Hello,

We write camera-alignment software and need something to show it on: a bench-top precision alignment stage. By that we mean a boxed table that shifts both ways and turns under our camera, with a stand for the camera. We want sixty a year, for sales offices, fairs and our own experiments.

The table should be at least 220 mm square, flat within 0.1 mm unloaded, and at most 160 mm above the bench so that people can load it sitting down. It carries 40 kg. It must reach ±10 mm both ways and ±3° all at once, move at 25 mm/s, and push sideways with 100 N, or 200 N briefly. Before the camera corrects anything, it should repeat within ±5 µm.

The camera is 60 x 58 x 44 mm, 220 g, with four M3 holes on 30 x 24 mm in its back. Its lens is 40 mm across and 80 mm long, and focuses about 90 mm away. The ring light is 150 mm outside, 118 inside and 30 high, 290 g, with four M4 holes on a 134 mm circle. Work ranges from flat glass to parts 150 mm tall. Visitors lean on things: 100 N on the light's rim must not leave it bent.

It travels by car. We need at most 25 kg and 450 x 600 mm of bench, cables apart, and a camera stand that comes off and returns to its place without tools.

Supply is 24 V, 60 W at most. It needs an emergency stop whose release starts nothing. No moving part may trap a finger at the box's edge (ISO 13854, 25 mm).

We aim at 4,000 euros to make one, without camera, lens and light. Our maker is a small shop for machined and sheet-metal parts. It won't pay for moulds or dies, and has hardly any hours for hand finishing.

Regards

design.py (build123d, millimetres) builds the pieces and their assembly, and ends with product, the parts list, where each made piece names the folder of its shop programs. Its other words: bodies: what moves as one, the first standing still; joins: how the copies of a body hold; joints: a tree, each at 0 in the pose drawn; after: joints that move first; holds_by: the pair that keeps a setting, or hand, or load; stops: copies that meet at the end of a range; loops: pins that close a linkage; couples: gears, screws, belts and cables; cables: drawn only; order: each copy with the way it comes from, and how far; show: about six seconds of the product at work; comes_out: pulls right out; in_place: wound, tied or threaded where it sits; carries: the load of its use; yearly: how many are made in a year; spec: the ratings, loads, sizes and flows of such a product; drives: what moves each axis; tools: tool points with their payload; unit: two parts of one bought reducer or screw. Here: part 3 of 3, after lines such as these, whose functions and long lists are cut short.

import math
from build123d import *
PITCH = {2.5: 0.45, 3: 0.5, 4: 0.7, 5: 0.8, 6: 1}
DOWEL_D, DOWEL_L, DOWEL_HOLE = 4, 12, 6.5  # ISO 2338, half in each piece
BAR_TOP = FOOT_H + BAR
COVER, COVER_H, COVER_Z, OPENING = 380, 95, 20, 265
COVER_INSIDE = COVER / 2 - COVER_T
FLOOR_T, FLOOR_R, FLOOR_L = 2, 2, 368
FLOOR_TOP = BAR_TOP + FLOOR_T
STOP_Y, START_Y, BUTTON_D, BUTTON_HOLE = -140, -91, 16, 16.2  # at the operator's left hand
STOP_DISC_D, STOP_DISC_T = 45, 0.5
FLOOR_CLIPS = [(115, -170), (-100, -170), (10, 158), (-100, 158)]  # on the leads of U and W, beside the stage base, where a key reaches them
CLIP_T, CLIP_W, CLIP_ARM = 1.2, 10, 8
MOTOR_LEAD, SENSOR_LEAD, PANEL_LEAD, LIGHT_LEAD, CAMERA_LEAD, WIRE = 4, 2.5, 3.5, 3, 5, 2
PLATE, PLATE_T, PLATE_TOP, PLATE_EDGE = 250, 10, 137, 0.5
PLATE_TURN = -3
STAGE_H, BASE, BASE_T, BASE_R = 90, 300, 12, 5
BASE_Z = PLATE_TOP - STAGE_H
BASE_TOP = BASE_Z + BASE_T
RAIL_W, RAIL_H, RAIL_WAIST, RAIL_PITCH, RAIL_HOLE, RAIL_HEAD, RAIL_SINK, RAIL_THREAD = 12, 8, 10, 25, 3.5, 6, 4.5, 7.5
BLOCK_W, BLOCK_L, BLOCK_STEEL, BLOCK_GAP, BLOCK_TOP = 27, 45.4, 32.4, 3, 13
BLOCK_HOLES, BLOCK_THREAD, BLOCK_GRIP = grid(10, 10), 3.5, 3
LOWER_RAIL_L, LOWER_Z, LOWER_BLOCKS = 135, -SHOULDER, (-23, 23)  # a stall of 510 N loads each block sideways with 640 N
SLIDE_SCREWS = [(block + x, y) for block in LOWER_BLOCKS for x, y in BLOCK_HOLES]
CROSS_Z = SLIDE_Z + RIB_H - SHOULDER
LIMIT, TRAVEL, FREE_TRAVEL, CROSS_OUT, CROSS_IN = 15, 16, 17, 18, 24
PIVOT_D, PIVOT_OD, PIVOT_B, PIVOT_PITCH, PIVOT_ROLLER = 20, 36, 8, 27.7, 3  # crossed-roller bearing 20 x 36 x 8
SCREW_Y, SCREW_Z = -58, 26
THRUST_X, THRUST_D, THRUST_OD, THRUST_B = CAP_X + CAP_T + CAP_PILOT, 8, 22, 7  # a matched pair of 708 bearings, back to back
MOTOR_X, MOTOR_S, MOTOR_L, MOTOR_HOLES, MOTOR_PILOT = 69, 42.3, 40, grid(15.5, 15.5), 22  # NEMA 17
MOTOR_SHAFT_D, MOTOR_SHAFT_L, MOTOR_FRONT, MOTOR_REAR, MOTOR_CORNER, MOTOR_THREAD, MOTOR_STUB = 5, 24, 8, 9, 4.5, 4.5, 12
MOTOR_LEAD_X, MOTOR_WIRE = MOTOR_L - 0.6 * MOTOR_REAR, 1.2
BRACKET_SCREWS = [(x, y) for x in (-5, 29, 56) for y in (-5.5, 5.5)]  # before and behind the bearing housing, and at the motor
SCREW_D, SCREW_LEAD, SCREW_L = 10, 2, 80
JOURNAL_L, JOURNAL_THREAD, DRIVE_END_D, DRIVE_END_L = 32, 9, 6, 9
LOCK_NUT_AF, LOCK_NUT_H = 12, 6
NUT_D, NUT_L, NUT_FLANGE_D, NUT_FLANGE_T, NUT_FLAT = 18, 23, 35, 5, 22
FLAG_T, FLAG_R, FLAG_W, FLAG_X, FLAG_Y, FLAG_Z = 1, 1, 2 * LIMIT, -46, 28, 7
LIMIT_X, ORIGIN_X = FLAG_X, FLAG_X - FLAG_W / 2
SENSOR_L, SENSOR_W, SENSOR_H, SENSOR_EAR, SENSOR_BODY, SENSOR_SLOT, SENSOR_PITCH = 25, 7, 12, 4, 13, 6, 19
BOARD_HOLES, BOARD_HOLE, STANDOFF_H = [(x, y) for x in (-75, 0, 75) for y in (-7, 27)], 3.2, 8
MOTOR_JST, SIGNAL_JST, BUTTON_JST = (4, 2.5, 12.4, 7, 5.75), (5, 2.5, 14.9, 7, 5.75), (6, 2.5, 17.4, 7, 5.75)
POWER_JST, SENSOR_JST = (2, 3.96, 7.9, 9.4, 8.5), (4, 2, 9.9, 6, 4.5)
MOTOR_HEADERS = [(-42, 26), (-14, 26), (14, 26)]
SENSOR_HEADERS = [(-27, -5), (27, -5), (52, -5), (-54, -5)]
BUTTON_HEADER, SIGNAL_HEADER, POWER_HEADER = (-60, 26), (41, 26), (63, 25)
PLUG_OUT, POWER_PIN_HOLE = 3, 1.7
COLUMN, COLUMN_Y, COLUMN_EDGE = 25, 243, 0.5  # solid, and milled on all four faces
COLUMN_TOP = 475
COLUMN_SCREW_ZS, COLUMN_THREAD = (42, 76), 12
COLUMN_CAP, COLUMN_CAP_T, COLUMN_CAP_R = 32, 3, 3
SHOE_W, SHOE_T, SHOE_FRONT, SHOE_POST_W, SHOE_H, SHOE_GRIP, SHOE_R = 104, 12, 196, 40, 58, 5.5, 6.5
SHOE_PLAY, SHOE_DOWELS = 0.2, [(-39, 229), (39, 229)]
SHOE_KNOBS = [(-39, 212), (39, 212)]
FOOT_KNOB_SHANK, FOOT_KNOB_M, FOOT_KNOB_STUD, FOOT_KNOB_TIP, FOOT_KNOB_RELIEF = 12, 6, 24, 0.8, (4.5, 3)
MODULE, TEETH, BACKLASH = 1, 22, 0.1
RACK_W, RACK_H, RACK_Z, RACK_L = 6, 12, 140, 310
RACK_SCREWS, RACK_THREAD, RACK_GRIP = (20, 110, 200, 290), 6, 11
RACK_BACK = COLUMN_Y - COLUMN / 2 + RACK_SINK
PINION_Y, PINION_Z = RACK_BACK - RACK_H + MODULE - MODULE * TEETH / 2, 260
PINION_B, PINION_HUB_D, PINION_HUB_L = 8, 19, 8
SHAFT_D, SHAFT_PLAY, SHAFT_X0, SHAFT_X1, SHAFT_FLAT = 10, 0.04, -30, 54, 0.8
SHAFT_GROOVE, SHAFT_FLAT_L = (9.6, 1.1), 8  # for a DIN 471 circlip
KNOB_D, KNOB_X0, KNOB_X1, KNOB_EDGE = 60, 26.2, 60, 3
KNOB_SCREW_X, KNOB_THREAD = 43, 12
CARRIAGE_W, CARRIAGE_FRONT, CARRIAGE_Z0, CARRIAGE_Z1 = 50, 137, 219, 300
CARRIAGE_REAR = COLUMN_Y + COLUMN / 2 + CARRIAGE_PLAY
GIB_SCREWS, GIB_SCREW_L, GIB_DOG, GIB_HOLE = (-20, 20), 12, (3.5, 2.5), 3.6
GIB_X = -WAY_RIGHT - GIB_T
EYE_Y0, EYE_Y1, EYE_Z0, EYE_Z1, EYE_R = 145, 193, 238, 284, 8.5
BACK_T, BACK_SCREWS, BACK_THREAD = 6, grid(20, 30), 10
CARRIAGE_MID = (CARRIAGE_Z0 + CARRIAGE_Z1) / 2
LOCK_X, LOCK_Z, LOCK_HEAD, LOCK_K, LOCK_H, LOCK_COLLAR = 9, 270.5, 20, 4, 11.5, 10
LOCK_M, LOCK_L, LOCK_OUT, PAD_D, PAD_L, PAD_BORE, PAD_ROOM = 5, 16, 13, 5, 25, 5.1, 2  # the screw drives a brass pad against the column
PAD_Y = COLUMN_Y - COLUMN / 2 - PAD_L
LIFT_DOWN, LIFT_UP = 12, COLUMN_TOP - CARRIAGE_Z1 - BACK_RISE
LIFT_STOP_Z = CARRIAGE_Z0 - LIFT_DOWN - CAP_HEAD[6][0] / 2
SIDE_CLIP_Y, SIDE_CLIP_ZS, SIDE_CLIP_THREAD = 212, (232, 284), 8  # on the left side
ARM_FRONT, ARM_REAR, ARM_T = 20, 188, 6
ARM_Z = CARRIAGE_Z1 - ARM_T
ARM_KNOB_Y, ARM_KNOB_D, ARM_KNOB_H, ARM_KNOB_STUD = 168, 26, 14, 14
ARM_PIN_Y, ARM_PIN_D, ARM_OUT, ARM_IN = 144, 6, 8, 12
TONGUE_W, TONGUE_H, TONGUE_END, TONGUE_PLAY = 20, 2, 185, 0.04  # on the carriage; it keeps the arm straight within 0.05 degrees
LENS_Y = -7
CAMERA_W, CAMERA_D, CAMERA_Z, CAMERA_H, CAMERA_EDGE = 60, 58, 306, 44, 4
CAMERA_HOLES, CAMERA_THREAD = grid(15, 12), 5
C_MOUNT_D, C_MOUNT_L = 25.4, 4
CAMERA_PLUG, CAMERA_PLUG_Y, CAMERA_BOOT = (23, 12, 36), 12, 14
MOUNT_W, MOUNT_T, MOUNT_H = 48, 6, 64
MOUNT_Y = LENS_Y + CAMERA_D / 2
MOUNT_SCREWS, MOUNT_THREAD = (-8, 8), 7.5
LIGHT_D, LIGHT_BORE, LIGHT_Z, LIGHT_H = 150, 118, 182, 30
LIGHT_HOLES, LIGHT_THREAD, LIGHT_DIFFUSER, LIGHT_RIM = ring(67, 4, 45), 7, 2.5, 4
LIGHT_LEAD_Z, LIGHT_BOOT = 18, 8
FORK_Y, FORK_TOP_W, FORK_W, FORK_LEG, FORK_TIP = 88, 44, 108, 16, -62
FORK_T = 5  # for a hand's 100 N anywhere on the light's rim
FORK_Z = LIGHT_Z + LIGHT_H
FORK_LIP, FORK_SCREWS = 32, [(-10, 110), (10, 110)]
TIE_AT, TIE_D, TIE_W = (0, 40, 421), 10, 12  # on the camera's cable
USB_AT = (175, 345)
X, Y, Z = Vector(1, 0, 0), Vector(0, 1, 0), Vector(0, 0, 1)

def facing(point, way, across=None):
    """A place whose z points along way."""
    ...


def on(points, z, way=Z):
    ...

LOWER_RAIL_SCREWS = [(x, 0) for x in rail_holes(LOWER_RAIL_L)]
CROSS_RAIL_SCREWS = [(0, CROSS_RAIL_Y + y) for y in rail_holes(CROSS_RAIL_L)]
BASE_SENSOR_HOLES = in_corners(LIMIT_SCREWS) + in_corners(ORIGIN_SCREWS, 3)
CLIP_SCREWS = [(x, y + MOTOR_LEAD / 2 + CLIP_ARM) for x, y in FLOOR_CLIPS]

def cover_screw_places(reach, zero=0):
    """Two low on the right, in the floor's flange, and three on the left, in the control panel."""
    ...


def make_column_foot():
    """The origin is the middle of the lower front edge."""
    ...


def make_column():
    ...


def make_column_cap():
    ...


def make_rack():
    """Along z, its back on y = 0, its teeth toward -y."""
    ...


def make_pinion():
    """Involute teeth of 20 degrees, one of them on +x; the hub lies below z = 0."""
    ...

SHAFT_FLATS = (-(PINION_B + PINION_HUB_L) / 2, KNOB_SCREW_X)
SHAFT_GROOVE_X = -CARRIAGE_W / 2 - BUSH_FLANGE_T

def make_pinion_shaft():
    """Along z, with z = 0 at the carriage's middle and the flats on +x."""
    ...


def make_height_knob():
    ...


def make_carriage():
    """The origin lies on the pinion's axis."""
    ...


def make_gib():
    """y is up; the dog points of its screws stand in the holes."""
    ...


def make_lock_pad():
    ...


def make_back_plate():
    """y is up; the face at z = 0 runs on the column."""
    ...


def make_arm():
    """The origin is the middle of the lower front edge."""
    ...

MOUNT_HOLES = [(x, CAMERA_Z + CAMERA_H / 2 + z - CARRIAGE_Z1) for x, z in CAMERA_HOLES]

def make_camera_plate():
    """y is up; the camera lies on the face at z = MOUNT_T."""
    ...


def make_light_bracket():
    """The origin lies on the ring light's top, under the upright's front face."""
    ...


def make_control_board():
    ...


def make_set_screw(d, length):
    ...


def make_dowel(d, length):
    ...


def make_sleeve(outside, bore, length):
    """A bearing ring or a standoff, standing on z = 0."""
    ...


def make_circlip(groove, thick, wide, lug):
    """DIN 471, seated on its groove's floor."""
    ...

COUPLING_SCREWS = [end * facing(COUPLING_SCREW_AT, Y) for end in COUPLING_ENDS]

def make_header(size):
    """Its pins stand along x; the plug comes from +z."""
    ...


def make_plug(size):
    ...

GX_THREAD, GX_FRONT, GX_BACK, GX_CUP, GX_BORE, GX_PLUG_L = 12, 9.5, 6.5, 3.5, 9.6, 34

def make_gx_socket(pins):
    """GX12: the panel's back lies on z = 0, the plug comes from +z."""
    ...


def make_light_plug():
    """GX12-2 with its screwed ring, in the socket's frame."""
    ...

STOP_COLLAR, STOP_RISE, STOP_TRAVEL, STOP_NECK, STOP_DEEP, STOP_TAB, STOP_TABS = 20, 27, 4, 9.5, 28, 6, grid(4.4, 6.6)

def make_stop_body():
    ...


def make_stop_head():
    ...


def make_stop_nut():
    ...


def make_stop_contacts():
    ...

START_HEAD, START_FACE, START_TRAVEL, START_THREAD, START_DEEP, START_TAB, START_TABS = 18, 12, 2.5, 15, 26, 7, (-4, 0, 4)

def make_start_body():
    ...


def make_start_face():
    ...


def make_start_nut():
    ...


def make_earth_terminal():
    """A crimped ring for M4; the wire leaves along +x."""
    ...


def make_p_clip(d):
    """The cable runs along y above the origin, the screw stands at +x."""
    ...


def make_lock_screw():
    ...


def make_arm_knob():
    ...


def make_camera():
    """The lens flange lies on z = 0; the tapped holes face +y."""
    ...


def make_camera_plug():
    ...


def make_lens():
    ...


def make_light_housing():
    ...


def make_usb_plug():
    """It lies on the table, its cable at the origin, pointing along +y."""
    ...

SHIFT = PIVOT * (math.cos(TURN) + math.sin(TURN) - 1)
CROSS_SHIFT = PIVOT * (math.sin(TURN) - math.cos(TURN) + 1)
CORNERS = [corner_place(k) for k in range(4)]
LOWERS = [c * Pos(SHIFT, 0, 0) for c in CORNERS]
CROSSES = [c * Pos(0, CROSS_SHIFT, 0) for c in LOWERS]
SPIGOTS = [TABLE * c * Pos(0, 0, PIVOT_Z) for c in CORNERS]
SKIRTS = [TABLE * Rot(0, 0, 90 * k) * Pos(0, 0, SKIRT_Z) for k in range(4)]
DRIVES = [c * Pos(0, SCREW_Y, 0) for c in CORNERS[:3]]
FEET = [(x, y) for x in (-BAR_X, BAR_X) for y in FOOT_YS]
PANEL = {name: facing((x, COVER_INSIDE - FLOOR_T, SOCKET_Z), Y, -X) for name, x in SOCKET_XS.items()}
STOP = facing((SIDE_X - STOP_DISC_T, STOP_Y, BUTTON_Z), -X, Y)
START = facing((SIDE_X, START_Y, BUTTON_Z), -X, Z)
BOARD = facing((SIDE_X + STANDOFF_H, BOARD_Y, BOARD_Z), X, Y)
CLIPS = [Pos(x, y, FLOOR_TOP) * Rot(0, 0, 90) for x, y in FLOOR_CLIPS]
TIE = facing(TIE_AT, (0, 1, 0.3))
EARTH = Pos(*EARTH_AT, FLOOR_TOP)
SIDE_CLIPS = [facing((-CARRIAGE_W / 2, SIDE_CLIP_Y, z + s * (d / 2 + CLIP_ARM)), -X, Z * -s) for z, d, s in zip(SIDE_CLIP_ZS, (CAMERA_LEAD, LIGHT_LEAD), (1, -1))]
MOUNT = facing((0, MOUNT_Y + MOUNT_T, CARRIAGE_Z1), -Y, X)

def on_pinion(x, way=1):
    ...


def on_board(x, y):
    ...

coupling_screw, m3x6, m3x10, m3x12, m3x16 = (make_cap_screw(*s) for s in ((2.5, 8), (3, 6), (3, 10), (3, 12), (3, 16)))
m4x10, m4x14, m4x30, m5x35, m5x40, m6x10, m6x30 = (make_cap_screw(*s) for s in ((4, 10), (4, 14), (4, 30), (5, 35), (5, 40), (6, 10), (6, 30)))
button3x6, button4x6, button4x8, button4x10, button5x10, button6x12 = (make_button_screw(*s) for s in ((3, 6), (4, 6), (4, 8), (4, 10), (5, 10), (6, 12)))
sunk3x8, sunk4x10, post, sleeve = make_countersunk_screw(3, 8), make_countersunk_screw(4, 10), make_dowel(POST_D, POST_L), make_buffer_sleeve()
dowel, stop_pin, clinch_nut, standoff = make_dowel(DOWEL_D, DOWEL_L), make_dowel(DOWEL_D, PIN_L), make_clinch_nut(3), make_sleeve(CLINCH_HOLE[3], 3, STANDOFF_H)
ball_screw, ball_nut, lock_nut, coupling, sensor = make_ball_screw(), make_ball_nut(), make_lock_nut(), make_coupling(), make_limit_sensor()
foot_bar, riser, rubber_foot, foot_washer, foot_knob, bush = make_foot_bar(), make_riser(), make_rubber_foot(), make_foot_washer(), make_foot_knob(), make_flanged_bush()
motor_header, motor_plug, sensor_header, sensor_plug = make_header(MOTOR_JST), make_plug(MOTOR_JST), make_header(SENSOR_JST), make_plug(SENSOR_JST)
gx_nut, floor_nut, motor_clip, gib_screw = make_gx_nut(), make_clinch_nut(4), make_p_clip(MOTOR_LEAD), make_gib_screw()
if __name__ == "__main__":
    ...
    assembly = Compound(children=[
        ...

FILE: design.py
        *[c * Pos(ORIGIN_X, FLAG_Y) * sensor for c in CORNERS[:3]],  # Origin sensor
        *[p * m3x10 for p in on(BASE_SENSOR_HOLES, BASE_TOP + SENSOR_EAR)],  # Sensor screw
        *[BOARD * p * standoff for p in on(BOARD_HOLES, -STANDOFF_H)],  # Standoff
        BOARD * make_control_board(),  # Control board-1
        *[on_board(*p) * button3x6 for p in BOARD_HOLES],  # Board screw
        *[on_board(*h) * motor_header for h in MOTOR_HEADERS],  # Motor header
        *[on_board(*h) * motor_plug for h in MOTOR_HEADERS],  # Motor plug
        *[on_board(*h) * sensor_header for h in SENSOR_HEADERS],  # Sensor header
        *[on_board(*h) * sensor_plug for h in SENSOR_HEADERS],  # Sensor plug
        on_board(*POWER_HEADER) * make_header(POWER_JST),  # Power header-1
        on_board(*POWER_HEADER) * make_plug(POWER_JST),  # Power plug-1
        on_board(*SIGNAL_HEADER) * make_header(SIGNAL_JST),  # Signal header-1
        on_board(*SIGNAL_HEADER) * make_plug(SIGNAL_JST),  # Signal plug-1
        on_board(*BUTTON_HEADER) * make_header(BUTTON_JST),  # Button header-1
        on_board(*BUTTON_HEADER) * make_plug(BUTTON_JST),  # Button plug-1
        PANEL["host"] * make_gx_socket(4),  # Host socket-1
        PANEL["supply"] * make_gx_socket(3),  # Supply socket-1
        PANEL["light"] * make_gx_socket(2),  # Light socket-1
        *[p * gx_nut for p in PANEL.values()],  # Socket nut
        PANEL["light"] * make_light_plug(),  # Light plug-1
        STOP * make_stop_body(),  # Stop button body-1
        STOP * make_stop_head(),  # Stop button head-1
        STOP * Pos(0, 0, -STOP_DISC_T) * make_stop_nut(),  # Stop button nut-1
        STOP * make_stop_contacts(),  # Stop button contacts-1
        STOP * Pos(0, 0, -STOP_DISC_T) * make_sleeve(STOP_DISC_D, BUTTON_HOLE, STOP_DISC_T),  # Stop button disc-1
        START * make_start_body(),  # Start button body-1
        START * make_start_face(),  # Start button face-1
        START * make_start_nut(),  # Start button nut-1
        EARTH * make_earth_terminal(),  # Earth terminal-1
        EARTH * Pos(0, 0, 0.75) * button4x6,  # Earth screw-1
        *[p * motor_clip for p in CLIPS],  # Motor lead clip
        *[p * button4x8 for p in on(CLIP_SCREWS, FLOOR_TOP + 2 * CLIP_T)],  # Floor clip screw
        Pos(0, SHOE_FRONT, BAR_TOP) * make_column_foot(),  # Column foot-1
        *[p * dowel for p in on(SHOE_DOWELS, BAR_TOP - DOWEL_HOLE)],  # Foot dowel
        *[p * foot_knob for p in on(SHOE_KNOBS, BAR_TOP + SHOE_T)],  # Foot knob
        Pos(0, COLUMN_Y, BAR_TOP) * make_column(),  # Column-1
        *[facing((0, COLUMN_Y + COLUMN / 2, z), Y) * m5x35 for z in COLUMN_SCREW_ZS],  # Column screw
        Pos(0, RACK_BACK, RACK_Z) * make_rack(),  # Rack-1
        *[facing((0, RACK_BACK + RACK_GRIP, RACK_Z + z), Y) * m3x16 for z in RACK_SCREWS],  # Rack screw
        facing((0, COLUMN_Y + COLUMN / 2, LIFT_STOP_Z), Y) * m6x10,  # Lift stop screw-1
        Pos(0, COLUMN_Y, COLUMN_TOP) * make_column_cap(),  # Column cap-1
        Pos(0, COLUMN_Y, COLUMN_TOP + COLUMN_CAP_T) * button6x12,  # Column cap screw-1
        Pos(0, PINION_Y, PINION_Z) * make_carriage(),  # Carriage-1
        facing((GIB_X, COLUMN_Y, CARRIAGE_MID), X, Y) * make_gib(),  # Gib-1
        *[facing((GIB_X, COLUMN_Y, CARRIAGE_MID + z), -X) * gib_screw for z in GIB_SCREWS],  # Gib screw
        facing((0, CARRIAGE_REAR, CARRIAGE_MID), Y, -X) * make_back_plate(),  # Back plate-1
        *[facing((x, CARRIAGE_REAR + BACK_T, CARRIAGE_MID + z), Y) * m4x14 for x, z in BACK_SCREWS],  # Back plate screw
        *[on_pinion(s * CARRIAGE_W / 2, s) * bush for s in (-1, 1)],  # Bush
        on_pinion(0) * make_pinion_shaft(),  # Pinion shaft-1
        on_pinion(-PINION_B / 2) * make_pinion(),  # Pinion-1
        on_pinion(SHAFT_FLATS[0]) * facing((SHAFT_D / 2 - SHAFT_FLAT + 5, 0, 0), X) * make_set_screw(4, 5),  # Pinion set screw-1
        on_pinion(SHAFT_GROOVE_X - 0.05, -1) * make_circlip(SHAFT_GROOVE[0], 1, 1.8, 3.3),  # Shaft circlip-1
        on_pinion(KNOB_X0) * make_height_knob(),  # Height knob-1
        on_pinion(KNOB_SCREW_X) * facing((SHAFT_D / 2 - SHAFT_FLAT + 10, 0, 0), X) * make_set_screw(5, 10),  # Knob set screw-1
        facing((LOCK_X, PAD_Y, LOCK_Z), Y) * make_lock_pad(),  # Lock pad-1
        facing((LOCK_X, PAD_Y - LOCK_L, LOCK_Z), -Y) * make_lock_screw(),  # Lock screw-1
        SIDE_CLIPS[0] * make_p_clip(CAMERA_LEAD),  # Camera lead clip-1
        SIDE_CLIPS[1] * make_p_clip(LIGHT_LEAD),  # Light lead clip-1
        *[facing((-CARRIAGE_W / 2 - 2 * CLIP_T, SIDE_CLIP_Y, z), -X) * button4x8 for z in SIDE_CLIP_ZS],  # Side clip screw
        Pos(0, ARM_PIN_Y, CARRIAGE_Z1 - DOWEL_L) * make_dowel(ARM_PIN_D, DOWEL_L),  # Arm pin-1
        Pos(0, ARM_FRONT, ARM_Z) * make_arm(),  # Arm-1
        Pos(0, ARM_KNOB_Y, CARRIAGE_Z1) * make_arm_knob(),  # Arm knob-1
        MOUNT * make_camera_plate(),  # Camera plate-1
        *[facing((x, MOUNT_Y + MOUNT_T / 2, ARM_Z), -Z) * m3x12 for x in MOUNT_SCREWS],  # Camera plate screw
        Pos(0, LENS_Y, CAMERA_Z) * make_camera(),  # Camera-1
        *[MOUNT * p * m3x10 for p in on(MOUNT_HOLES, 0, -Z)],  # Camera screw
        Pos(0, LENS_Y, CAMERA_Z) * make_lens(),  # Lens-1
        Pos(0, LENS_Y + CAMERA_PLUG_Y, CAMERA_Z + CAMERA_H) * make_camera_plug(),  # Camera plug-1
        TIE * Pos(0, 0, -TIE_W / 2) * make_sleeve(TIE_D, CAMERA_LEAD, TIE_W),  # Cable tie-1
        Pos(*USB_AT, 4) * make_usb_plug(),  # USB plug-1
        Pos(0, FORK_Y, FORK_Z) * make_light_bracket(),  # Light bracket-1
        *[p * sunk4x10 for p in on(FORK_SCREWS, CARRIAGE_Z1 - 0.02)],  # Light bracket screw
        Pos(0, LENS_Y, LIGHT_Z) * make_light_housing(),  # Ring light housing-1
        Pos(0, LENS_Y, LIGHT_Z) * make_sleeve(LIGHT_BORE + 2 * LIGHT_DIFFUSER, LIGHT_BORE, LIGHT_H - LIGHT_RIM),  # Ring light diffuser-1
        *[Pos(0, LENS_Y) * p * button4x10 for p in on(LIGHT_HOLES, FORK_Z + FORK_T)],  # Ring light screw
    ])


# ---------------------------------------------------------------- the product


def made(folder, material, finish):
    return {"folder": folder, "material": material, "finish": finish}


def standard(name, finish="blackened steel", **more):
    return {"bought": name, "finish": finish, **more}


def unit(name, material, finish, grams, **more):
    return {"bought": name, "material": material, "finish": finish, "grams": grams, **more}


def thread(male, d, pitch, start, end):
    return {"male": male, "d": d, "pitch": pitch, "from": list(start), "to": list(end)}


def copies(name, count=1, k=0):
    """The k-th lot of count copies."""
    return [f"{name}-{k * count + i + 1}" for i in range(count)]


def each(k, *lots):
    """The k-th lot of several pieces, each given by its name or as (name, count)."""
    return [c for lot in lots for c in (copies(lot, 1, k) if isinstance(lot, str) else copies(*lot, k))]


def point(place, x=0, y=0, z=0):
    return [round(v, 3) for v in (place * Pos(x, y, z)).position]


def way(place, direction):
    return [round(v, 6) for v in (place * Pos(direction)).position - place.position]


def put(names, source=Z, travel=40, place=Location()):
    return {"put": [names] if isinstance(names, str) else names, "from": way(place, source), "travel": travel}


def group(name, first, steps):
    return {"group": name, "steps": [{"put": [first] if isinstance(first, str) else first}, *steps]}


def rail_steps(k):
    """The rail is pushed against its seat's wall as it is screwed down; its blocks then run on from their transport rail."""
    return [put(each(k, "Lower rail")), put(copies("Lower rail screw", len(LOWER_RAIL_SCREWS), k)), *[put(b, X, 120, CORNERS[k]) for b in copies("Lower block", 2, k)]]


def drive_steps(k):
    c = CORNERS[k]
    housing = group(f"housing {k}", each(k, "Motor bracket"), [
        *[put(each(2 * k + i, "Thrust bearing outer ring", "Thrust bearing inner ring"), -X, 40, c) for i in (1, 0)],
        put(each(k, "Bearing cover"), -X, 20, c), put(copies("Bearing cover screw", 4, k), -X, 20, c)])
    spindle = group(f"spindle {k}", each(k, "Ball screw", "Ball nut"), [
        put(each(k, "Nut bracket"), X, 110, c), put(copies("Ball nut screw", 4, k), -X, 40, c), put(each(2 * k, "Bearing spacer"), X, 50, c)])
    support = group(f"support {k}", each(k, "End support"), [put(each(2 * k + 1, "Buffer"), X, 20, c)])
    return [housing, put(f"@housing {k}"), put(copies("Bracket screw", len(BRACKET_SCREWS), k)), put(each(2 * k, "Buffer"), -X, 20, c),
            spindle, {"put": [f"@spindle {k}"], "path": [way(c, -50 * X), way(c, 60 * Z)]},
            put(each(2 * k + 1, "Bearing spacer"), X, 60, c), put(each(k, "Lock nut"), X, 60, c), put(each(k, "Coupling"), X, 50, c),
            put(each(k, "Motor caps", "Motor stator", "Motor shaft", "Motor leads"), X, 40, c), put(copies("Motor screw", 4, k), -X, 15, c), put(copies("Coupling screw", 2, k)),
            support, put(f"@support {k}", -X, 30, c), put(copies("Support screw", 2, k)),
            put(each(k, "End bearing outer ring", "End bearing inner ring"), -X, 20, c), put(each(k, "End circlip"), -X, 20, c), put(copies("Nut bracket screw", 2, k), -X, 40, c)]


def corner_steps(k):
    """The drive goes in between the lower slide and the cross rail. The pivot is screwed together in the hand, and goes into its seat whole."""
    c = CORNERS[k]
    pivot = group(f"pivot {k}", each(k, "Pivot outer ring", "Pivot inner ring"), [
        put(each(k, "Clamp ring")), put(each(k, "Pivot spigot")), put(each(k, "Retaining washer"), -Z), put(each(k, "Spigot screw"), -Z)])
    return [put(each(k, "Lower slide")), put(copies("Lower block screw", len(SLIDE_SCREWS), k)), *(drive_steps(k) if k < 3 else [put(copies("Buffer sleeve", 2))]),
            put(each(k, "Cross rail")), put(copies("Cross rail screw", len(CROSS_RAIL_SCREWS), k)), {"put": each(k, "Cross block"), "path": [way(c, 75 * Y), way(c, 50 * Z)]},
            put(each(k, "Flag")), put(copies("Flag screw", 2, k)),
            group(f"cross slide {k}", each(k, "Cross slide"), [put(each(k, "Stop pin"), -Z)]), put(f"@cross slide {k}"), put(copies("Cross block screw", 4, k)),
            pivot, put(f"@pivot {k}"), put(copies("Clamp ring screw", 4, k))]


def cable(d, stations, start, end, finish="black rubber"):
    """Through stations (body, point) or (body, point, direction), leaving along start and arriving along end."""
    points = [Vector(s[1]) for s in stations]
    between = [((b - a).normalized() + (c - b).normalized()) for a, b, c in zip(points, points[1:], points[2:])]
    ways = [Vector(s[2]) if len(s) > 2 else Vector(w) for s, w in zip(stations, [start, *between, end])]
    return {"d": d, "finish": finish, "through": [[s[0], [round(v, 2) for v in p], [round(v, 3) for v in w.normalized()]] for s, p, w in zip(stations, points, ways)]}


def into_plug(header, size, d, across=0):
    """A lead's last stations: it rises beside the stage base, and bends into its plug."""
    x, y, z = point(on_board(*header), across, 0, size[3] + PLUG_OUT)
    return [((x + 3 * d, y, BASE_Z + 8), Z), ((x + 3 * d, y, z - 3 * d), Z), ((x, y, z), -X)]


def fixed_cable(d, stations, finish="black rubber"):
    return cable(d, [("frame", *station) for station in stations], stations[0][1], stations[-1][1], finish)

def motor_cable(k):
    """Down from the motor, and on the floor round the stage base to the board."""
    x, y, z = point(DRIVES[k], MOTOR_X + MOTOR_LEAD_X, 0, SCREW_Z - MOTOR_S / 2 - MOTOR_STUB)
    low, plug = FLOOR_TOP + MOTOR_LEAD / 2 + CLIP_T, into_plug(MOTOR_HEADERS[k], MOTOR_JST, MOTOR_LEAD)
    clips = [((cx + step, cy, low), -X) for cx, cy in FLOOR_CLIPS[2 * k:2 * k + 2] for step in (7, -7)]
    lane, at = plug[0][0][:2]
    run = [[((x, y - 20, low), -Y), ((x - 24, FLOOR_CLIPS[0][1], low), -X), *clips, ((-142, FLOOR_CLIPS[0][1], low), -X), ((lane, -152, low), Y), ((lane, at - 20, low), Y)],
           [((x - 20, y - 9, low), (-1, -0.5, 0)), ((x - 45, FLOOR_CLIPS[2][1], low), -X), *clips, ((-138, 146, low), (-1, -1, 0)), ((lane + 5, 112, low), -Y), ((lane + 5, at + 45, low), -Y), ((lane, at + 20, low), -Y)],
           [((x, y - 20, low), -Y), ((lane - 1, 70, low), -Y), ((lane, at + 20, low), -Y)]][k]
    return fixed_cable(MOTOR_LEAD, [((x, y, z), -Z), *run, *plug], "grey plastic")


def sensor_cable(k, x, across):
    """Down through the base's opening, and under the base to the board."""
    start, inward, plug = FLAG_Y + SENSOR_L / 2, way(CORNERS[k], Y), into_plug(SENSOR_HEADERS[k], SENSOR_JST, SENSOR_LEAD, across)
    drop, at, under = point(CORNERS[k], x, start + 12, -8), plug[0][0][1], BASE_Z - 5
    return fixed_cable(SENSOR_LEAD, [(point(CORNERS[k], x, start, SENSOR_EAR / 2), inward), (drop, -Z), ((drop[0] - 10, drop[1], under), -X),
                                     ((-110, at, under), -X), ((-BASE / 2, at, under), -X), *plug])


def panel_cable(name, header, size, across, finish):
    """From a socket, over the W motor's lead and under the stage base to the board."""
    (x, y, z), plug = point(PANEL[name], z=SOCKET_BACK), into_plug(header, size, PANEL_LEAD, across)
    at, under = plug[0][0][1], FLOOR_TOP + 8
    return fixed_cable(PANEL_LEAD, [((x, y, z), -Y), ((x - 3, BASE / 2, under), (-0.3, -1, 0)), ((x - 70, at + 15, under), (-1, -0.3, 0)), ((-100, at, under), -X), ((-143, at, under), -X), *plug], finish)


def button_wire(pole, tab):
    """From a tab of the stop or start button to its own pole of the button plug."""
    x, y, z = point(on_board(*BUTTON_HEADER), (pole - 2.5) * BUTTON_JST[1], 0, BUTTON_JST[3] + PLUG_OUT)
    lane, high = -BASE / 2 + WIRE + 0.5, z - 5 * WIRE + pole * WIRE
    return fixed_cable(WIRE, [(tab, X), ((lane, tab[1] + 8, tab[2] + 1), (0, 1, 0.2)), ((lane, y - 10, high), (0, 1, 0.2)), ((lane - 10, y, z), -X), ((x, y, z), -X)], "red plastic")


def through_clip(k, d):
    return [("carriage", point(SIDE_CLIPS[k], 0, 0, d / 2 + CLIP_T)[:1] + [SIDE_CLIP_Y + y] + point(SIDE_CLIPS[k])[2:], Y) for y in (-7, 7)]


AXES = ["U", "W", "V", "Free"]
SIGNS = [1, 1, -1, -1]  # of each corner's own x against the product's X or Y
ALUMINIUM, BLACK, BRIGHT = "aluminium 6061-T6", "black anodised", "aluminium"
LOWER_GUIDE = "profile rail miniature 12, 135 long, with two long carriages, preloaded, precision grade, 3.72 kN each"
CROSS_GUIDE = "profile rail miniature 12, 88 long, with one long carriage, preloaded, precision grade, 3.72 kN"
BLOCK_THREADS = [thread(False, 3, 0.5, (x, y, BLOCK_TOP), (x, y, BLOCK_TOP - BLOCK_THREAD)) for x, y in BLOCK_HOLES]
SENSOR = "slotted optical sensor, slot 6, NPN, on while covered, 5 to 24 V, 15 mA"
PIVOT_BEARING = "crossed roller bearing 20 x 36 x 8, split outer ring, 3.1 kN"
THRUST_BEARING = "angular contact ball bearing 708, 8 x 22 x 7, sealed, one of a preloaded pair"
BALL_SCREW = "ball screw and nut 10 x 2, ground, preloaded, thread 80 long, 2.4 kN"
MOTOR = "NEMA stepper motor 17, 42 x 40, D shaft 5, 0.42 N m"
STOP_BUTTON = "emergency stop button 16 mm, 30 mm head, twist release, 2 NC"
START_BUTTON = "panel push button 16 mm, momentary, flush, 3 A"
RING_LIGHT = "LED ring light 150 x 118, blue, 24 V 8 W"
RUBBER_FOOT = "rubber foot 20 x 10, 80 Shore A, screw hole M4, 25 kg"
GX_THREADS = [thread(True, GX_THREAD, 1, (0, 0, 0), (0, 0, GX_FRONT))]
LIFT_RATIO = -math.pi * MODULE * TEETH / 360
SOCKET_BACK = -GX_BACK - GX_CUP
BUTTON_TABS = [point(STOP, x, y, -STOP_DEEP - STOP_TAB) for x, y in sorted(STOP_TABS)] + [point(START, x, 0, -START_DEEP - START_TAB) for x in START_TABS[:2]]
PLUGS = [("Sensor", 4), ("Motor", 3), ("Power", 1), ("Signal", 1), ("Button", 1)]
TRAVELS = [TRAVEL, TRAVEL, TRAVEL, FREE_TRAVEL]


def lower_at(k, x):
    """A lower slide's joint value at x in its corner's frame."""
    return round(SIGNS[k] * (x - SHIFT), 3)


def cross_at(k, y):
    return round(SIGNS[k] * (y - CROSS_SHIFT), 3)


def pose(x, y, turn):
    """The three drives' values that bring the plate to x, y and turn."""
    c, s, move = math.cos(math.radians(turn)), math.sin(math.radians(turn)), {}
    for k, name in enumerate(AXES[:3]):
        (px, py, _), now = point(CORNERS[k]), point(CROSSES[k])
        move[name] = round(y + px * s + py * c - now[1] if k % 2 else x + px * c - py * s - now[0], 3)
    return move


product = {
    "name": "UVW precision alignment stage",
    "yearly": 60,
    "pieces": {
        "Top plate": made("top_plate", ALUMINIUM, BRIGHT),
        "Skirt": made("skirt", "aluminium 5052-H32", BLACK),
        "Stage base": made("stage_base", ALUMINIUM, BLACK),
        "Lower slide": made("lower_slide", ALUMINIUM, BLACK),
        "Cross slide": made("cross_slide", ALUMINIUM, BLACK),
        "Clamp ring": made("clamp_ring", "steel DC01", "blackened steel"),
        "Retaining washer": made("retaining_washer", "free-cutting steel 11SMnPb30", "blackened steel"),
        "Pivot spigot": made("pivot_spigot", "steel C45", "blackened steel"),
        "Motor bracket": made("motor_bracket", ALUMINIUM, BRIGHT),
        "Bearing cover": made("bearing_cover", ALUMINIUM, BLACK),
        "Bearing spacer": made("bearing_spacer", "free-cutting steel 11SMnPb30", "blackened steel"),
        "Nut bracket": made("nut_bracket", ALUMINIUM, BLACK),
        "End support": made("end_support", ALUMINIUM, BRIGHT),
        "Buffer": made("buffer", "TPU", "black rubber"),
        "Buffer sleeve": made("buffer_sleeve", "TPU", "black rubber"),
        "Flag": made("flag", "steel DC01", "blackened steel"),
        "Cover": made("cover", "steel DC01", "#d9d3c7 paint"),
        "Floor": made("floor", "aluminium 5052-H32", BRIGHT),
        "Riser": made("riser", ALUMINIUM, BRIGHT),
        "Foot bar": made("foot_bar", "mild steel S235", "grey steel"),
        "Cross bar": made("cross_bar", ALUMINIUM, BLACK),
        "Column foot": made("column_foot", ALUMINIUM, BLACK),
        "Foot knob": {**made("foot_knob", "free-cutting steel 11SMnPb30", "blackened steel"), "threads": [thread(True, FOOT_KNOB_M, 1, (0, 0, -FOOT_KNOB_RELIEF[1]), (0, 0, -FOOT_KNOB_STUD))]},
        "Column": made("column", ALUMINIUM, BLACK),
        "Column cap": made("column_cap", "aluminium 5052-H32", BLACK),
        "Rack": made("rack", "steel C45", "blackened steel"),
        "Pinion": made("pinion", "steel C45", "blackened steel"),
        "Pinion shaft": made("pinion_shaft", "stainless steel 303", "stainless steel"),
        "Height knob": made("height_knob", ALUMINIUM, BLACK),
        "Carriage": made("carriage", ALUMINIUM, BLACK),
        "Gib": made("gib", "acetal (POM)", "black plastic"),
        "Lock pad": made("lock_pad", "brass C360", "brass"),
        "Back plate": made("back_plate", ALUMINIUM, BLACK),
        "Arm": made("arm", ALUMINIUM, BRIGHT),
        "Camera plate": made("camera_plate", ALUMINIUM, BLACK),
        "Light bracket": made("light_bracket", "structural steel S355", "black paint"),
        "Control board": made("control_board", "FR4", "black plastic"),
        "Lower rail": unit(LOWER_GUIDE, "bearing steel", "ground steel", 88),
        "Lower block": unit(LOWER_GUIDE, "bearing steel", "ground steel", 54, threads=BLOCK_THREADS),
        "Cross rail": unit(CROSS_GUIDE, "bearing steel", "ground steel", 57),
        "Cross block": unit(CROSS_GUIDE, "bearing steel", "ground steel", 54, threads=BLOCK_THREADS),
        "Pivot outer ring": unit(PIVOT_BEARING, "bearing steel", "ground steel", 23.6),
        "Pivot inner ring": unit(PIVOT_BEARING, "bearing steel", "ground steel", 16.4),
        "Pivot shim": unit("shim disc 34 x 4.5 x 0.3, from a set in steps of 0.05", "stainless steel 304", "stainless steel", 2.1),
        "Thrust bearing outer ring": unit(THRUST_BEARING, "bearing steel", "ground steel", 8),
        "Thrust bearing inner ring": unit(THRUST_BEARING, "bearing steel", "ground steel", 4),
        "End bearing outer ring": standard("BEARING 626", "ground steel"),
        "End bearing inner ring": standard("BEARING 626", "ground steel"),
        "End circlip": unit("shaft circlip DIN 471 6 x 0.7, groove 5.7 x 0.8", "spring steel", "blackened steel", 0.1, flexible=True),
        "Shaft circlip": unit("shaft circlip DIN 471 10 x 1, groove 9.6 x 1.1", "spring steel", "blackened steel", 0.4, flexible=True),
        "Ball screw": unit(BALL_SCREW, "bearing steel", "bright steel", 62, threads=[thread(True, SCREW_D, SCREW_LEAD, (0, 0, 0), (0, 0, SCREW_L)), thread(True, THRUST_D, 1, (0, 0, -JOURNAL_L), (0, 0, JOURNAL_THREAD - JOURNAL_L))]),
        "Ball nut": unit(BALL_SCREW, "bearing steel", "grey steel", 49, threads=[thread(False, SCREW_D, SCREW_LEAD, (0, 0, 1 - NUT_FLANGE_T), (0, 0, NUT_L - 1))]),
        "Lock nut": unit("bearing lock nut M8x1, 12 across flats, self-locking", "steel", "blackened steel", 3.5, threads=[thread(False, THRUST_D, 1, (0, 0, 0), (0, 0, LOCK_NUT_H))]),
        "Coupling": unit("double-disc coupling 19 x 26, clamping hubs, bores 5 and 6, 1 N m, 0.15 mm offset", "aluminium", BRIGHT, 15,
                         threads=[thread(False, 2.5, 0.45, point(s, z=-3), point(s, z=-8.5)) for s in COUPLING_SCREWS]),
        "Motor caps": unit(MOTOR, "die-cast aluminium", "black paint", 53.2, threads=[thread(False, 3, 0.5, (x, y, 0), (x, y, -MOTOR_THREAD)) for x, y in MOTOR_HOLES]),
        "Motor stator": unit(MOTOR, "laminated steel", "black paint", 222.6),
        "Motor shaft": unit(MOTOR, "stainless steel 303", "ground steel", 4.1),
        "Motor leads": unit(MOTOR, "copper wire in pvc", "red plastic", 0.2),
        "Limit sensor": unit(SENSOR, "PBT", "black plastic", 3),
        "Origin sensor": unit(SENSOR, "PBT", "black plastic", 3),
        "Motor header": unit("JST XH connector, 4 poles, top entry, 3 A", "tinned brass", "white plastic", 0.5),
        "Motor plug": unit("JST XH connector, 4 poles, top entry, 3 A", "PA6", "white plastic", 0.4),
        "Sensor header": unit("JST PH connector, 4 poles, top entry, 2 A", "tinned brass", "white plastic", 0.3),
        "Sensor plug": unit("JST PH connector, 4 poles, top entry, 2 A", "PA6", "white plastic", 0.2),
        "Power header": unit("JST VH connector, 2 poles, top entry, 10 A", "tinned brass", "white plastic", 0.8),
        "Power plug": unit("JST VH connector, 2 poles, top entry, 10 A", "PA6", "white plastic", 0.7),
        "Signal header": unit("JST XH connector, 5 poles, top entry, 3 A", "tinned brass", "white plastic", 0.6),
        "Signal plug": unit("JST XH connector, 5 poles, top entry, 3 A", "PA6", "white plastic", 0.5),
        "Button header": unit("JST XH connector, 6 poles, top entry, 3 A", "tinned brass", "white plastic", 0.7),
        "Button plug": unit("JST XH connector, 6 poles, top entry, 3 A", "PA6", "white plastic", 0.6),
        "Host socket": unit("GX aviation connector, 12 mm panel socket, 4 pins, 125 V, 5 A", "zinc alloy, nickel plated", "nickel", 6, threads=GX_THREADS),
        "Supply socket": unit("GX aviation connector, 12 mm panel socket, 3 pins, 125 V, 5 A", "zinc alloy, nickel plated", "nickel", 6, threads=GX_THREADS),
        "Light socket": unit("GX aviation connector, 12 mm panel socket, 2 pins, 125 V, 5 A", "zinc alloy, nickel plated", "nickel", 6, threads=GX_THREADS),
        "Socket nut": unit("panel nut M12x1, 14 across flats, 2 high", "brass, nickel plated", "nickel", 1, threads=[thread(False, GX_THREAD, 1, (0, 0, FLOOR_T), (0, 0, FLOOR_T + 2))]),
        "Light plug": unit("GX aviation plug GX12-2, 2 contacts, cable to 5 mm, 125 V, 5 A", "zinc alloy, nickel plated", "nickel", 12, threads=[thread(False, GX_THREAD, 1, (0, 0, 4.5), (0, 0, GX_FRONT))]),
        "Stop button body": unit(STOP_BUTTON, "PA6", "black plastic", 5, threads=[thread(True, BUTTON_D, 1, (0, 0, -STOP_NECK), (0, 0, -0.5))]),
        "Stop button head": unit(STOP_BUTTON, "PA6", "red plastic", 6),
        "Stop button nut": unit(STOP_BUTTON, "PA6", "grey plastic", 1.5, threads=[thread(False, BUTTON_D, 1, (0, 0, -FLOOR_T - 4), (0, 0, -FLOOR_T))]),
        "Stop button contacts": unit(STOP_BUTTON, "PA6", "grey plastic", 5),
        "Stop button disc": unit("plain yellow backing disc 45 x 0.5, hole 16.2", "PVC", "yellow plastic", 1),
        "Start button body": unit(START_BUTTON, "stainless steel 304", "stainless steel", 13.7, threads=[thread(True, BUTTON_D, 1, (0, 0, 0), (0, 0, -START_THREAD))]),
        "Start button face": unit(START_BUTTON, "stainless steel 304", "stainless steel", 2.3),
        "Start button nut": unit(START_BUTTON, "brass, nickel plated", "nickel", 2.4, threads=[thread(False, BUTTON_D, 1, (0, 0, -FLOOR_T), (0, 0, -FLOOR_T - 3))]),
        "Cable tie": unit("hook-and-loop cable tie, 12 wide, black", "PA6", "black plastic", 0.8),
        "Earth terminal": unit("earth lug with an M4 eye, crimped on 1 mm2", "copper, tinned", "tin", 0.6),
        "Motor lead clip": unit("nylon P-clip 4 mm, 10 wide, M4, black", "PA6", "black plastic", 0.5),
        "Camera lead clip": unit("nylon P-clip 5 mm, 10 wide, M4, black", "PA6", "black plastic", 0.6),
        "Light lead clip": unit("nylon P-clip 3 mm, 10 wide, M4, black", "PA6", "black plastic", 0.5),
        "Rubber foot": unit(RUBBER_FOOT, "rubber", "black rubber", 2.8),
        "Rubber foot washer": unit(RUBBER_FOOT, "zinc steel", "zinc steel", 0.6),
        "Bush": unit("flanged plain bush 10 x 12 x 10, flange 18, plastic", "filled pa6 with solid lubricant", "dark grey plastic", 0.7),
        "Lock screw": unit("knurled thumb screw M5 x 16, with collar, head 20 x 11.5", "stainless steel 303", "stainless steel", 16.2, threads=[thread(True, LOCK_M, PITCH[LOCK_M], (0, 0, 0), (0, 0, -LOCK_L))]),
        "Arm knob": unit("fluted clamping knob 26, stud M6 x 14", "PA6", "black plastic", 13, threads=[thread(True, 6, 1, (0, 0, 0), (0, 0, -ARM_KNOB_STUD))]),
        "Camera": unit("industrial USB camera, C-mount, 5 V 2 W", "aluminium", "black paint", 220, threads=[
            thread(False, C_MOUNT_D, 25.4 / 32, (0, 0, 0), (0, 0, 2 * C_MOUNT_L)),
            *[thread(False, 3, 0.5, (x, CAMERA_D / 2, CAMERA_H / 2 + z), (x, CAMERA_D / 2 - CAMERA_THREAD, CAMERA_H / 2 + z)) for x, z in CAMERA_HOLES]]),
        "Lens": unit("C-mount macro lens, 40 x 80", "aluminium", "black paint", 170, threads=[thread(True, C_MOUNT_D, 25.4 / 32, (0, 0, 0), (0, 0, C_MOUNT_L))]),
        "Camera plug": unit("USB plug, USB-B, moulded on the camera's cable", "PVC", "black plastic", 14),
        "USB plug": unit("USB plug, USB-A, moulded on the camera's cable", "PVC", "black plastic", 7),
        "Ring light housing": unit(RING_LIGHT, "aluminium", "black paint", 260, threads=[thread(False, 4, 0.7, (x, y, LIGHT_H), (x, y, LIGHT_H - LIGHT_THREAD)) for x, y in LIGHT_HOLES]),
        "Ring light diffuser": unit(RING_LIGHT, "acrylic", "#cfe0ff plastic", 30),
        "Glass target": unit("opal glass alignment target 50 x 75 x 2", "glass", "white glass", 19, prop=True),
        **{name: standard(f"ISO4762 M{size}") for name, size in (
            ("Coupling screw", "2.5x8"), ("Lower block screw", "3x6"), ("Cross block screw", "3x6"), ("Lower rail screw", "3x10"), ("Cross rail screw", "3x10"),
            ("Sensor screw", "3x10"), ("Camera screw", "3x10"), ("Bearing cover screw", "3x10"), ("Camera plate screw", "3x12"), ("Motor screw", "3x12"),
            ("Rack screw", "3x16"), ("Foot screw", "4x10"), ("Bracket screw", "4x14"), ("Support screw", "4x14"), ("Back plate screw", "4x14"), ("Ball nut screw", "4x14"),
            ("Nut bracket screw", "4x30"), ("Column screw", "5x35"), ("Stage screw", "5x40"), ("Lift stop screw", "6x10"), ("Cross bar screw", "6x30"))},
        **{name: standard(f"ISO7380 M{size}", "stainless steel") for name, size in (
            ("Cover screw", "3x6"), ("Skirt screw", "3x6"), ("Flag screw", "3x6"), ("Board screw", "3x6"), ("Earth screw", "4x6"), ("Floor clip screw", "4x8"), ("Side clip screw", "4x8"),
            ("Ring light screw", "4x10"), ("Floor screw", "5x10"), ("Column cap screw", "6x12"))},
        "Plate screw": standard("ISO4762 M4x10", "stainless steel"),
        "Clamp ring screw": standard("ISO10642 M3x8"),
        "Light bracket screw": standard("ISO10642 M4x10"),
        "Spigot screw": standard("ISO10642 M4x10"),
        "Gib screw": unit("dog point set screw ISO 4028 M5 x 12, with a locking patch", "steel", "blackened steel", 1.2, threads=[thread(True, 5, PITCH[5], (0, 0, 0), (0, 0, GIB_SCREW_L - GIB_DOG[1]))]),
        "Pinion set screw": standard("ISO4026 M4x5"),
        "Knob set screw": standard("ISO4026 M5x10"),
        **{name: standard(f"ISO2338 {size}", "ground steel") for name, size in (("Bracket dowel", "4x12"), ("Foot dowel", "4x12"), ("Stop pin", "4x20"), ("Arm pin", "6x12"), ("Buffer post", "8x30"))},
        "Clinch nut": standard("CLINCH M3", "zinc steel"),
        "Floor nut": standard("CLINCH M4", "zinc steel"),
        "Standoff": standard("STANDOFF M3x8", "zinc steel"),
    },
    "bodies": {
        "frame": [],
        **{f"{name} slide": each(k, "Lower slide", ("Lower block", 2), ("Lower block screw", 8), "Cross rail", ("Cross rail screw", 4), "Flag", ("Flag screw", 2))
           + (each(k, "Ball nut", "Nut bracket", ("Ball nut screw", 4), ("Nut bracket screw", 2)) if k < 3 else []) for k, name in enumerate(AXES)},
        **{f"{name} cross slide": each(k, "Cross slide", "Cross block", ("Cross block screw", 4), "Stop pin", "Pivot outer ring", "Clamp ring", ("Clamp ring screw", 4))
           for k, name in enumerate(AXES)},
        **{f"{name} rotor": each(k, "Ball screw", "Motor shaft", "Coupling", ("Coupling screw", 2), "Lock nut", ("Bearing spacer", 2), ("Thrust bearing inner ring", 2), "End bearing inner ring", "End circlip")
           for k, name in enumerate(AXES[:3])},
        "table": each(0, "Top plate", "Glass target", ("Skirt", 4), ("Skirt screw", 8), ("Pivot shim", 4), ("Plate screw", 4), ("Pivot spigot", 4), ("Pivot inner ring", 4), ("Retaining washer", 4), ("Spigot screw", 4)),
        "carriage": each(0, "Carriage", "Gib", ("Gib screw", 2), "Lock pad", "Back plate", ("Back plate screw", 4), ("Bush", 2), "Arm pin", "Camera lead clip", "Light lead clip", ("Side clip screw", 2)),
        "pinion": each(0, "Pinion shaft", "Pinion", "Pinion set screw", "Shaft circlip", "Height knob", "Knob set screw"),
        "lock screw": ["Lock screw-1"],
        "arm knob": ["Arm knob-1"],
        "stop button": ["Stop button head-1"],
        "start button": ["Start button face-1"],
        "head": each(0, "Arm", "Camera plate", ("Camera plate screw", 2), "Camera", ("Camera screw", 4), "Lens", "Camera plug", "Cable tie", "Light bracket", ("Light bracket screw", 2),
                     "Ring light housing", "Ring light diffuser", ("Ring light screw", 4)),
    },
    "joins": [
        *[[d, "Stage base-1", "press"] for d in each(0, ("Bracket dowel", 6), ("Buffer post", 2))],
        *[[*each(k, "Stop pin", "Cross slide"), "press"] for k in range(4)],
        *[[f"Buffer-{2 * k + i + 1}", f"{name}-{k + 1}", "glue"] for k in range(3) for i, name in enumerate(("Bearing cover", "End support"))],
        *[[*each(k, "Buffer sleeve", "Buffer post"), "glue"] for k in range(2)],
        *[[f"Coupling-{k + 1}", f"{name}-{k + 1}", "clamp"] for k in range(3) for name in ("Ball screw", "Motor shaft")],
        *[[c, "Floor-1", "press"] for c in each(0, ("Clinch nut", 5), ("Floor nut", 5), ("Standoff", 6))],
        *[[h, "Control board-1", "solder"] for h in [c for name, count in PLUGS for c in copies(f"{name} header", count)]],
        *[[d, "Cross bar-1", "press"] for d in copies("Foot dowel", 2)],
        *[[c, "Carriage-1", "press"] for c in each(0, ("Bush", 2), "Arm pin")],
        ["Camera plug-1", "Camera-1", "press"],  # the socket's springs hold it, and it pulls out by hand
        ["Glass target-1", "Top plate-1", "rests"],
    ],
    "joints": [
        *[{"name": name, "type": "slide", "on": "frame", "moves": f"{name} slide", "at": point(LOWERS[k], z=LOWER_Z + RAIL_H / 2), "axis": way(CORNERS[k], X * SIGNS[k]),
           "range": sorted(lower_at(k, s * TRAVELS[k]) for s in (-1, 1)), **({"after": {"U": lower_at(0, 0), "V": lower_at(2, 0)}} if name == "W" else {})} for k, name in enumerate(AXES)],
        *[{"name": f"{name} cross", "type": "slide", "on": f"{name} slide", "moves": f"{name} cross slide", "at": point(CROSSES[k], z=CROSS_Z + RAIL_H / 2), "axis": way(CORNERS[k], Y * SIGNS[k]),
           "range": sorted(cross_at(k, y) for y in (-CROSS_OUT, CROSS_IN))} for k, name in enumerate(AXES)],
        # A pivot bearing has no stop of its own: the slides of the other corners bound the plate's turn.
        {"name": "theta", "type": "hinge", "on": "U cross slide", "moves": "table", "at": point(SPIGOTS[0], z=PIVOT_B / 2), "axis": [0, 0, 1]},
        *[{"name": f"{name} screw", "type": "hinge", "on": "frame", "moves": f"{name} rotor", "at": point(DRIVES[k], THRUST_X + THRUST_B, 0, SCREW_Z), "axis": way(CORNERS[k], X * SIGNS[k])}
          for k, name in enumerate(AXES[:3])],
        {"name": "lift", "type": "slide", "on": "frame", "moves": "carriage", "at": [0, COLUMN_Y, PINION_Z], "axis": [0, 0, 1], "range": [-LIFT_DOWN, LIFT_UP]},
        {"name": "height knob", "type": "hinge", "on": "carriage", "moves": "pinion", "at": [0, PINION_Y, PINION_Z], "axis": [1, 0, 0],
         "range": [round(LIFT_UP / LIFT_RATIO, 1), round(-LIFT_DOWN / LIFT_RATIO, 1)], "after": {"height lock": 180}, "holds_by": ["Lock pad-1", "Column-1"]},
        {"name": "height lock", "type": "screw", "on": "carriage", "moves": "lock screw", "at": [LOCK_X, EYE_Y1, LOCK_Z], "axis": [0, -1, 0], "pitch": PITCH[LOCK_M],
         "range": [0, 360 * LOCK_OUT / PITCH[LOCK_M]], "comes_out": True},
        {"name": "reach", "type": "slide", "on": "carriage", "moves": "head", "at": [0, ARM_KNOB_Y, ARM_Z], "axis": [0, 1, 0], "range": [-ARM_OUT, ARM_IN],
         "after": {"arm clamp": 45}, "holds_by": ["Arm knob-1", "Arm-1"]},
        {"name": "arm clamp", "type": "screw", "on": "carriage", "moves": "arm knob", "at": [0, ARM_KNOB_Y, ARM_Z], "axis": [0, 0, 1], "pitch": 1, "range": [0, 360 * (ARM_KNOB_STUD - ARM_T + TONGUE_H + 1)], "comes_out": True},
        {"name": "stop", "type": "slide", "on": "frame", "moves": "stop button", "at": point(STOP), "axis": way(STOP, -Z), "range": [0, STOP_TRAVEL]},
        {"name": "start", "type": "slide", "on": "frame", "moves": "start button", "at": point(START), "axis": way(START, -Z), "range": [0, START_TRAVEL]},
    ],
    "loops": [{"between": [f"{AXES[k]} cross slide", "table"], "at": point(SPIGOTS[k], z=PIVOT_B / 2), "axis": [0, 0, 1]} for k in (1, 2, 3)],
    "couples": [
        *[{"follows": f"{name} screw", "drive": name, "ratio": -360 / SCREW_LEAD, "between": each(k, "Ball screw", "Ball nut"), "unit": True} for k, name in enumerate(AXES[:3])],
        {"follows": "lift", "drive": "height knob", "ratio": LIFT_RATIO, "between": ["Rack-1", "Pinion-1"]},
    ],
    "stops": [
        *[{"joint": name, "at": lower_at(k, s * TRAVEL), "between": [f"Ball nut-{k + 1}", f"Buffer-{2 * k + i + 1}"]} for k, name in enumerate(AXES[:3]) for i, s in enumerate((1, -1))],
        *[{"joint": "Free", "at": lower_at(3, s * FREE_TRAVEL), "between": ["Lower slide-4", f"Buffer sleeve-{i + 1}"]} for i, s in enumerate((-1, 1))],
        *[{"joint": f"{name} cross", "at": cross_at(k, y), "between": each(k, "Stop pin", "Lower slide")} for k, name in enumerate(AXES) for y in (-CROSS_OUT, CROSS_IN)],
        {"joint": "reach", "at": -ARM_OUT, "between": ["Arm-1", "Arm knob-1"]},
        {"joint": "reach", "at": ARM_IN, "between": ["Arm-1", "Arm pin-1"]},
        {"joint": "lift", "at": -LIFT_DOWN, "between": ["Back plate-1", "Lift stop screw-1"]},
        {"joint": "lift", "at": LIFT_UP, "between": ["Back plate-1", "Column cap-1"]},
    ],
    # At 1.2 A peak a motor gives 0.21 N m standing and 0.15 N m at 750 rpm. Less 0.03 N m of drag, that pushes 510 N and 340 N through the 2 mm lead.
    # A full step is 10 um and a sixteenth of it 0.6 um; the drag leaves a slide 0.9 um short of its command, and 100 N more leave it 2 um short.
    "drives": [{"joint": name, "by": each(k, "Motor stator", "Motor shaft"), "rated": 100, "peak": 200, "speed": 25, "brake": False} for k, name in enumerate(AXES[:3])],
    "tools": [{"on": "Top plate-1", "at": [0, 0, PLATE_TOP], "payload_kg": 40}],
    "carries": [{"on": ["Top plate-1"], "newtons": 392}],
    # Rails:
    #   24 V, 5 A from an outside adapter: supply socket, power plug, 3 A fuse. The socket's third pin earths the floor.
    #   Motor rail, 24 V, 2 A at most: from the fuse through the stop button's first contact and a relay to the three drivers. The controller senses it.
    #   The relay's coil hangs on the motor rail through the stop button's second contact, so either contact cuts the drives, and they stay off when the
    #   button is released. The start button charges the rail through 47 ohm (0.5 A at most) until the relay pulls in. Both buttons go to the button plug.
    #   5 V, 0.5 A from the board's converter: controller, the drivers' logic, RS-485 driver and seven sensors.
    #   The camera takes 5 V, 0.4 A from the laptop through its own cable.
    # Motors U, W, V: 1.2 A peak a phase from a TMC2209 driver each (good for 2 A), by four cores of 0.34 mm2 and a 3 A plug.
    # Sensors: a limit sensor on each of the four lower slides and an origin sensor on each driven one, three cores each, to one plug a corner
    # and seven pulled-up inputs. Any limit sensor that is uncovered, or whose lead breaks, stops all three drives. There are no brakes, encoders or fans.
    # Ring light: 24 V, 0.35 A from the dimmer's transistor, by the signal plug and the light socket.
    # Laptop: RS-485 by the signal plug and the host socket.
    "cables": [
        *[motor_cable(k) for k in range(3)],
        *[sensor_cable(k, LIMIT_X, -2) for k in range(4)],
        *[sensor_cable(k, ORIGIN_X, 2) for k in range(3)],
        panel_cable("host", SIGNAL_HEADER, SIGNAL_JST, 3, "grey plastic"),
        panel_cable("light", SIGNAL_HEADER, SIGNAL_JST, -3, "blue plastic"),
        panel_cable("supply", POWER_HEADER, POWER_JST, 0, "red plastic"),
        *[button_wire(pole, tab) for pole, tab in enumerate(BUTTON_TABS)],
        cable(WIRE, [("frame", point(PANEL["supply"], z=SOCKET_BACK)), ("frame", point(EARTH, 17, 0, 2.2))], -Y, -X, "green plastic"),
        cable(CAMERA_LEAD, [("head", (0, LENS_Y + CAMERA_PLUG_Y, CAMERA_Z + CAMERA_H + CAMERA_PLUG[2] + CAMERA_BOOT)), ("head", TIE_AT, way(TIE, Z)), ("head", (-8, 125, 432)), ("head", (-20, 184, 380)),
                            ("head", (-34, 142, 312)), ("head", (-40, 130, 268)), ("carriage", (-34, 165, 244)), *through_clip(0, CAMERA_LEAD), ("carriage", (-31, 262, 232)),
                            ("carriage", (22, 280, 212)), ("frame", (98, 278, 185)), ("frame", (160, 285, 110)), ("frame", (175, 305, 20)), ("frame", (*USB_AT, 4))], Z, Y),
        cable(LIGHT_LEAD, [("head", (0, LENS_Y + LIGHT_D / 2 + LIGHT_BOOT, LIGHT_Z + LIGHT_LEAD_Z)), ("head", (-4, 102, 216)), ("head", (-28, 122, 255)), ("carriage", (-31, 170, 274)),
                           *through_clip(1, LIGHT_LEAD), ("carriage", (-26, 267, 272)), ("carriage", (22, 276, 268)), ("carriage", (50, 272, 244)), ("frame", (86, 266, 112)),
                           ("frame", (104, 285, 20)), ("frame", (100, 335, 1.5), Y), ("frame", (120, 385, 1.5), X), ("frame", (140, 335, 1.5), -Y),  # slack for the lift
                           ("frame", (112, 262, 42)), ("frame", point(PANEL["light"], z=GX_PLUG_L + 1))], Y, -Y),
    ],
    # The stage's screws, and the set screws of pinion and knob, go in with medium threadlocker. A nut bracket and an end support are tightened
    # after a run from end to end has centred them. The stage is built on a fixture, whose four setting pins hold the pivots under the plate's
    # seats, and goes into the box whole. The gib is set until the carriage just carries the head unlocked.
    "order": [
        {"put": ["Cross bar-1"]}, put(copies("Foot dowel", 2)),
        put("Foot bar-1", -X), put(copies("Cross bar screw", 2, 0), -X), put("Foot bar-2", X), put(copies("Cross bar screw", 2, 1), X),
        *[put(each(k, "Rubber foot", "Rubber foot washer"), -Z) for k in range(len(FEET))], put(copies("Foot screw", len(FEET)), -Z),
        group("floor", "Floor-1", [
            put(copies("Floor nut", 5), -Z), put(copies("Standoff", 6), -X), *[put(f"Clinch nut-{k + 1}", -Z, 10, p) for k, p in enumerate(cover_screw_places(COVER_INSIDE))],
            put("Earth terminal-1"), put("Earth screw-1"), put(["Host socket-1", "Supply socket-1", "Light socket-1"], -Y), put(copies("Socket nut", 3), Y),
            put("Stop button disc-1", -X), put(["Stop button body-1", "Stop button head-1"], -X), put("Stop button nut-1", X), put("Stop button contacts-1", X),
            put(["Start button body-1", "Start button face-1"], -X), put("Start button nut-1", X),
            group("board", "Control board-1", [put([c for name, count in PLUGS for c in copies(f"{name} header", count)], X)]),
            put("@board", X), put(copies("Board screw", 6), X)]),
        put("@floor"), put(copies("Floor screw", 4)), put(copies("Riser", 4)),
        group("stage", "Stage base-1", [
            put(each(0, ("Bracket dowel", 6), ("Buffer post", 2))), *[step for k in range(4) for step in rail_steps(k)],
            put(each(0, ("Limit sensor", 4), ("Origin sensor", 3))), put(copies("Sensor screw", len(BASE_SENSOR_HOLES))),
            *[step for k in (2, 1, 0, 3) for step in corner_steps(k)], put(copies("Pivot shim", 4)), put("Top plate-1"), put(copies("Plate screw", 4))]),
        put("@stage", Z, 120), put(copies("Stage screw", 4), Z, 100), put(copies("Motor lead clip", 4), Z, 100), put(copies("Floor clip screw", 4), Z, 100),
        *[{"put": copies(f"{name} plug", count), "path": [[15, 0, 0], [0, 0, 70]]} for name, count in PLUGS],
        put("Cover-1", Z, 130), *[put(f"Cover screw-{k + 1}", Z, 15, p) for k, p in enumerate(cover_screw_places(COVER / 2))],
        *[step for k, s in enumerate(SKIRTS) for step in (put(f"Skirt-{k + 1}", X, 60, s), put(copies("Skirt screw", 2, k), X, 15, s))],
        group("column", "Column foot-1", [
            put("Column-1", Y), put(copies("Column screw", 2), Y, 50), put("Rack-1", -Y), put(copies("Rack screw", 4), Y), put("Lift stop screw-1", Y),
            group("carriage", "Carriage-1", [
                put("Bush-1", -X), put("Bush-2", X), put("Arm pin-1"), put("Pinion-1", Y, 60), put("Pinion shaft-1", X, 90), put("Shaft circlip-1", -X), put("Pinion set screw-1", Y, 60),
                {"put": ["Lock screw-1"], "path": [[0, -LOCK_OUT, 0], [50, 0, 0]]}, put("Lock pad-1", Y, 60), put("Height knob-1", X), put("Knob set screw-1", Y)]),
            put("@carriage", -Y, 60), put("Gib-1", Y), put(copies("Gib screw", 2), -X), put("Back plate-1", Y), put(copies("Back plate screw", 4), Y), put("Column cap-1"), put("Column cap screw-1")]),
        put("@column", Z, 120), put(copies("Foot knob", 2)),
        group("head", "Arm-1", [
            put("Camera plate-1"), put(copies("Camera plate screw", 2), -Z), put("Camera-1", -Y), put(copies("Camera screw", 4), Y),
            group("light", "Light bracket-1", [put(["Ring light housing-1", "Ring light diffuser-1"], -Z), put(copies("Ring light screw", 4))]),
            put("@light", -Z), put(copies("Light bracket screw", 2)), put("Lens-1", -Z, 140), put("Camera plug-1")]),
        put("@head", Z, 130), put("Arm knob-1"),
        put(["Camera lead clip-1", "Light lead clip-1"], -X), put(copies("Side clip screw", 2), -X), put("Light plug-1", Y), put("USB plug-1"),
        {"put": ["Cable tie-1"], "in_place": "tied"}, put("Glass target-1", -Y, 120),
    ],
    "show": [
        {"light": True, "seconds": 0.3},
        *[{"move": pose(*p), "seconds": t} for p, t in (((0, 0, 0), 0.6), ((10, 0, 0), 0.6), ((-10, 0, 0), 1), ((0, 10, 0), 0.7), ((0, -10, 0), 1), ((0, 0, 3), 0.8), ((0, 0, PLATE_TURN), 1))],
    ],
    "spec": {"grams": 21000, "volts": 24, "watts": 60,
             "work": [{"drive": name, "by": "motor", "out": name, "travel": 2 * LIMIT, "newtons": 100, "rated": 200} for name in AXES[:3]]},
}
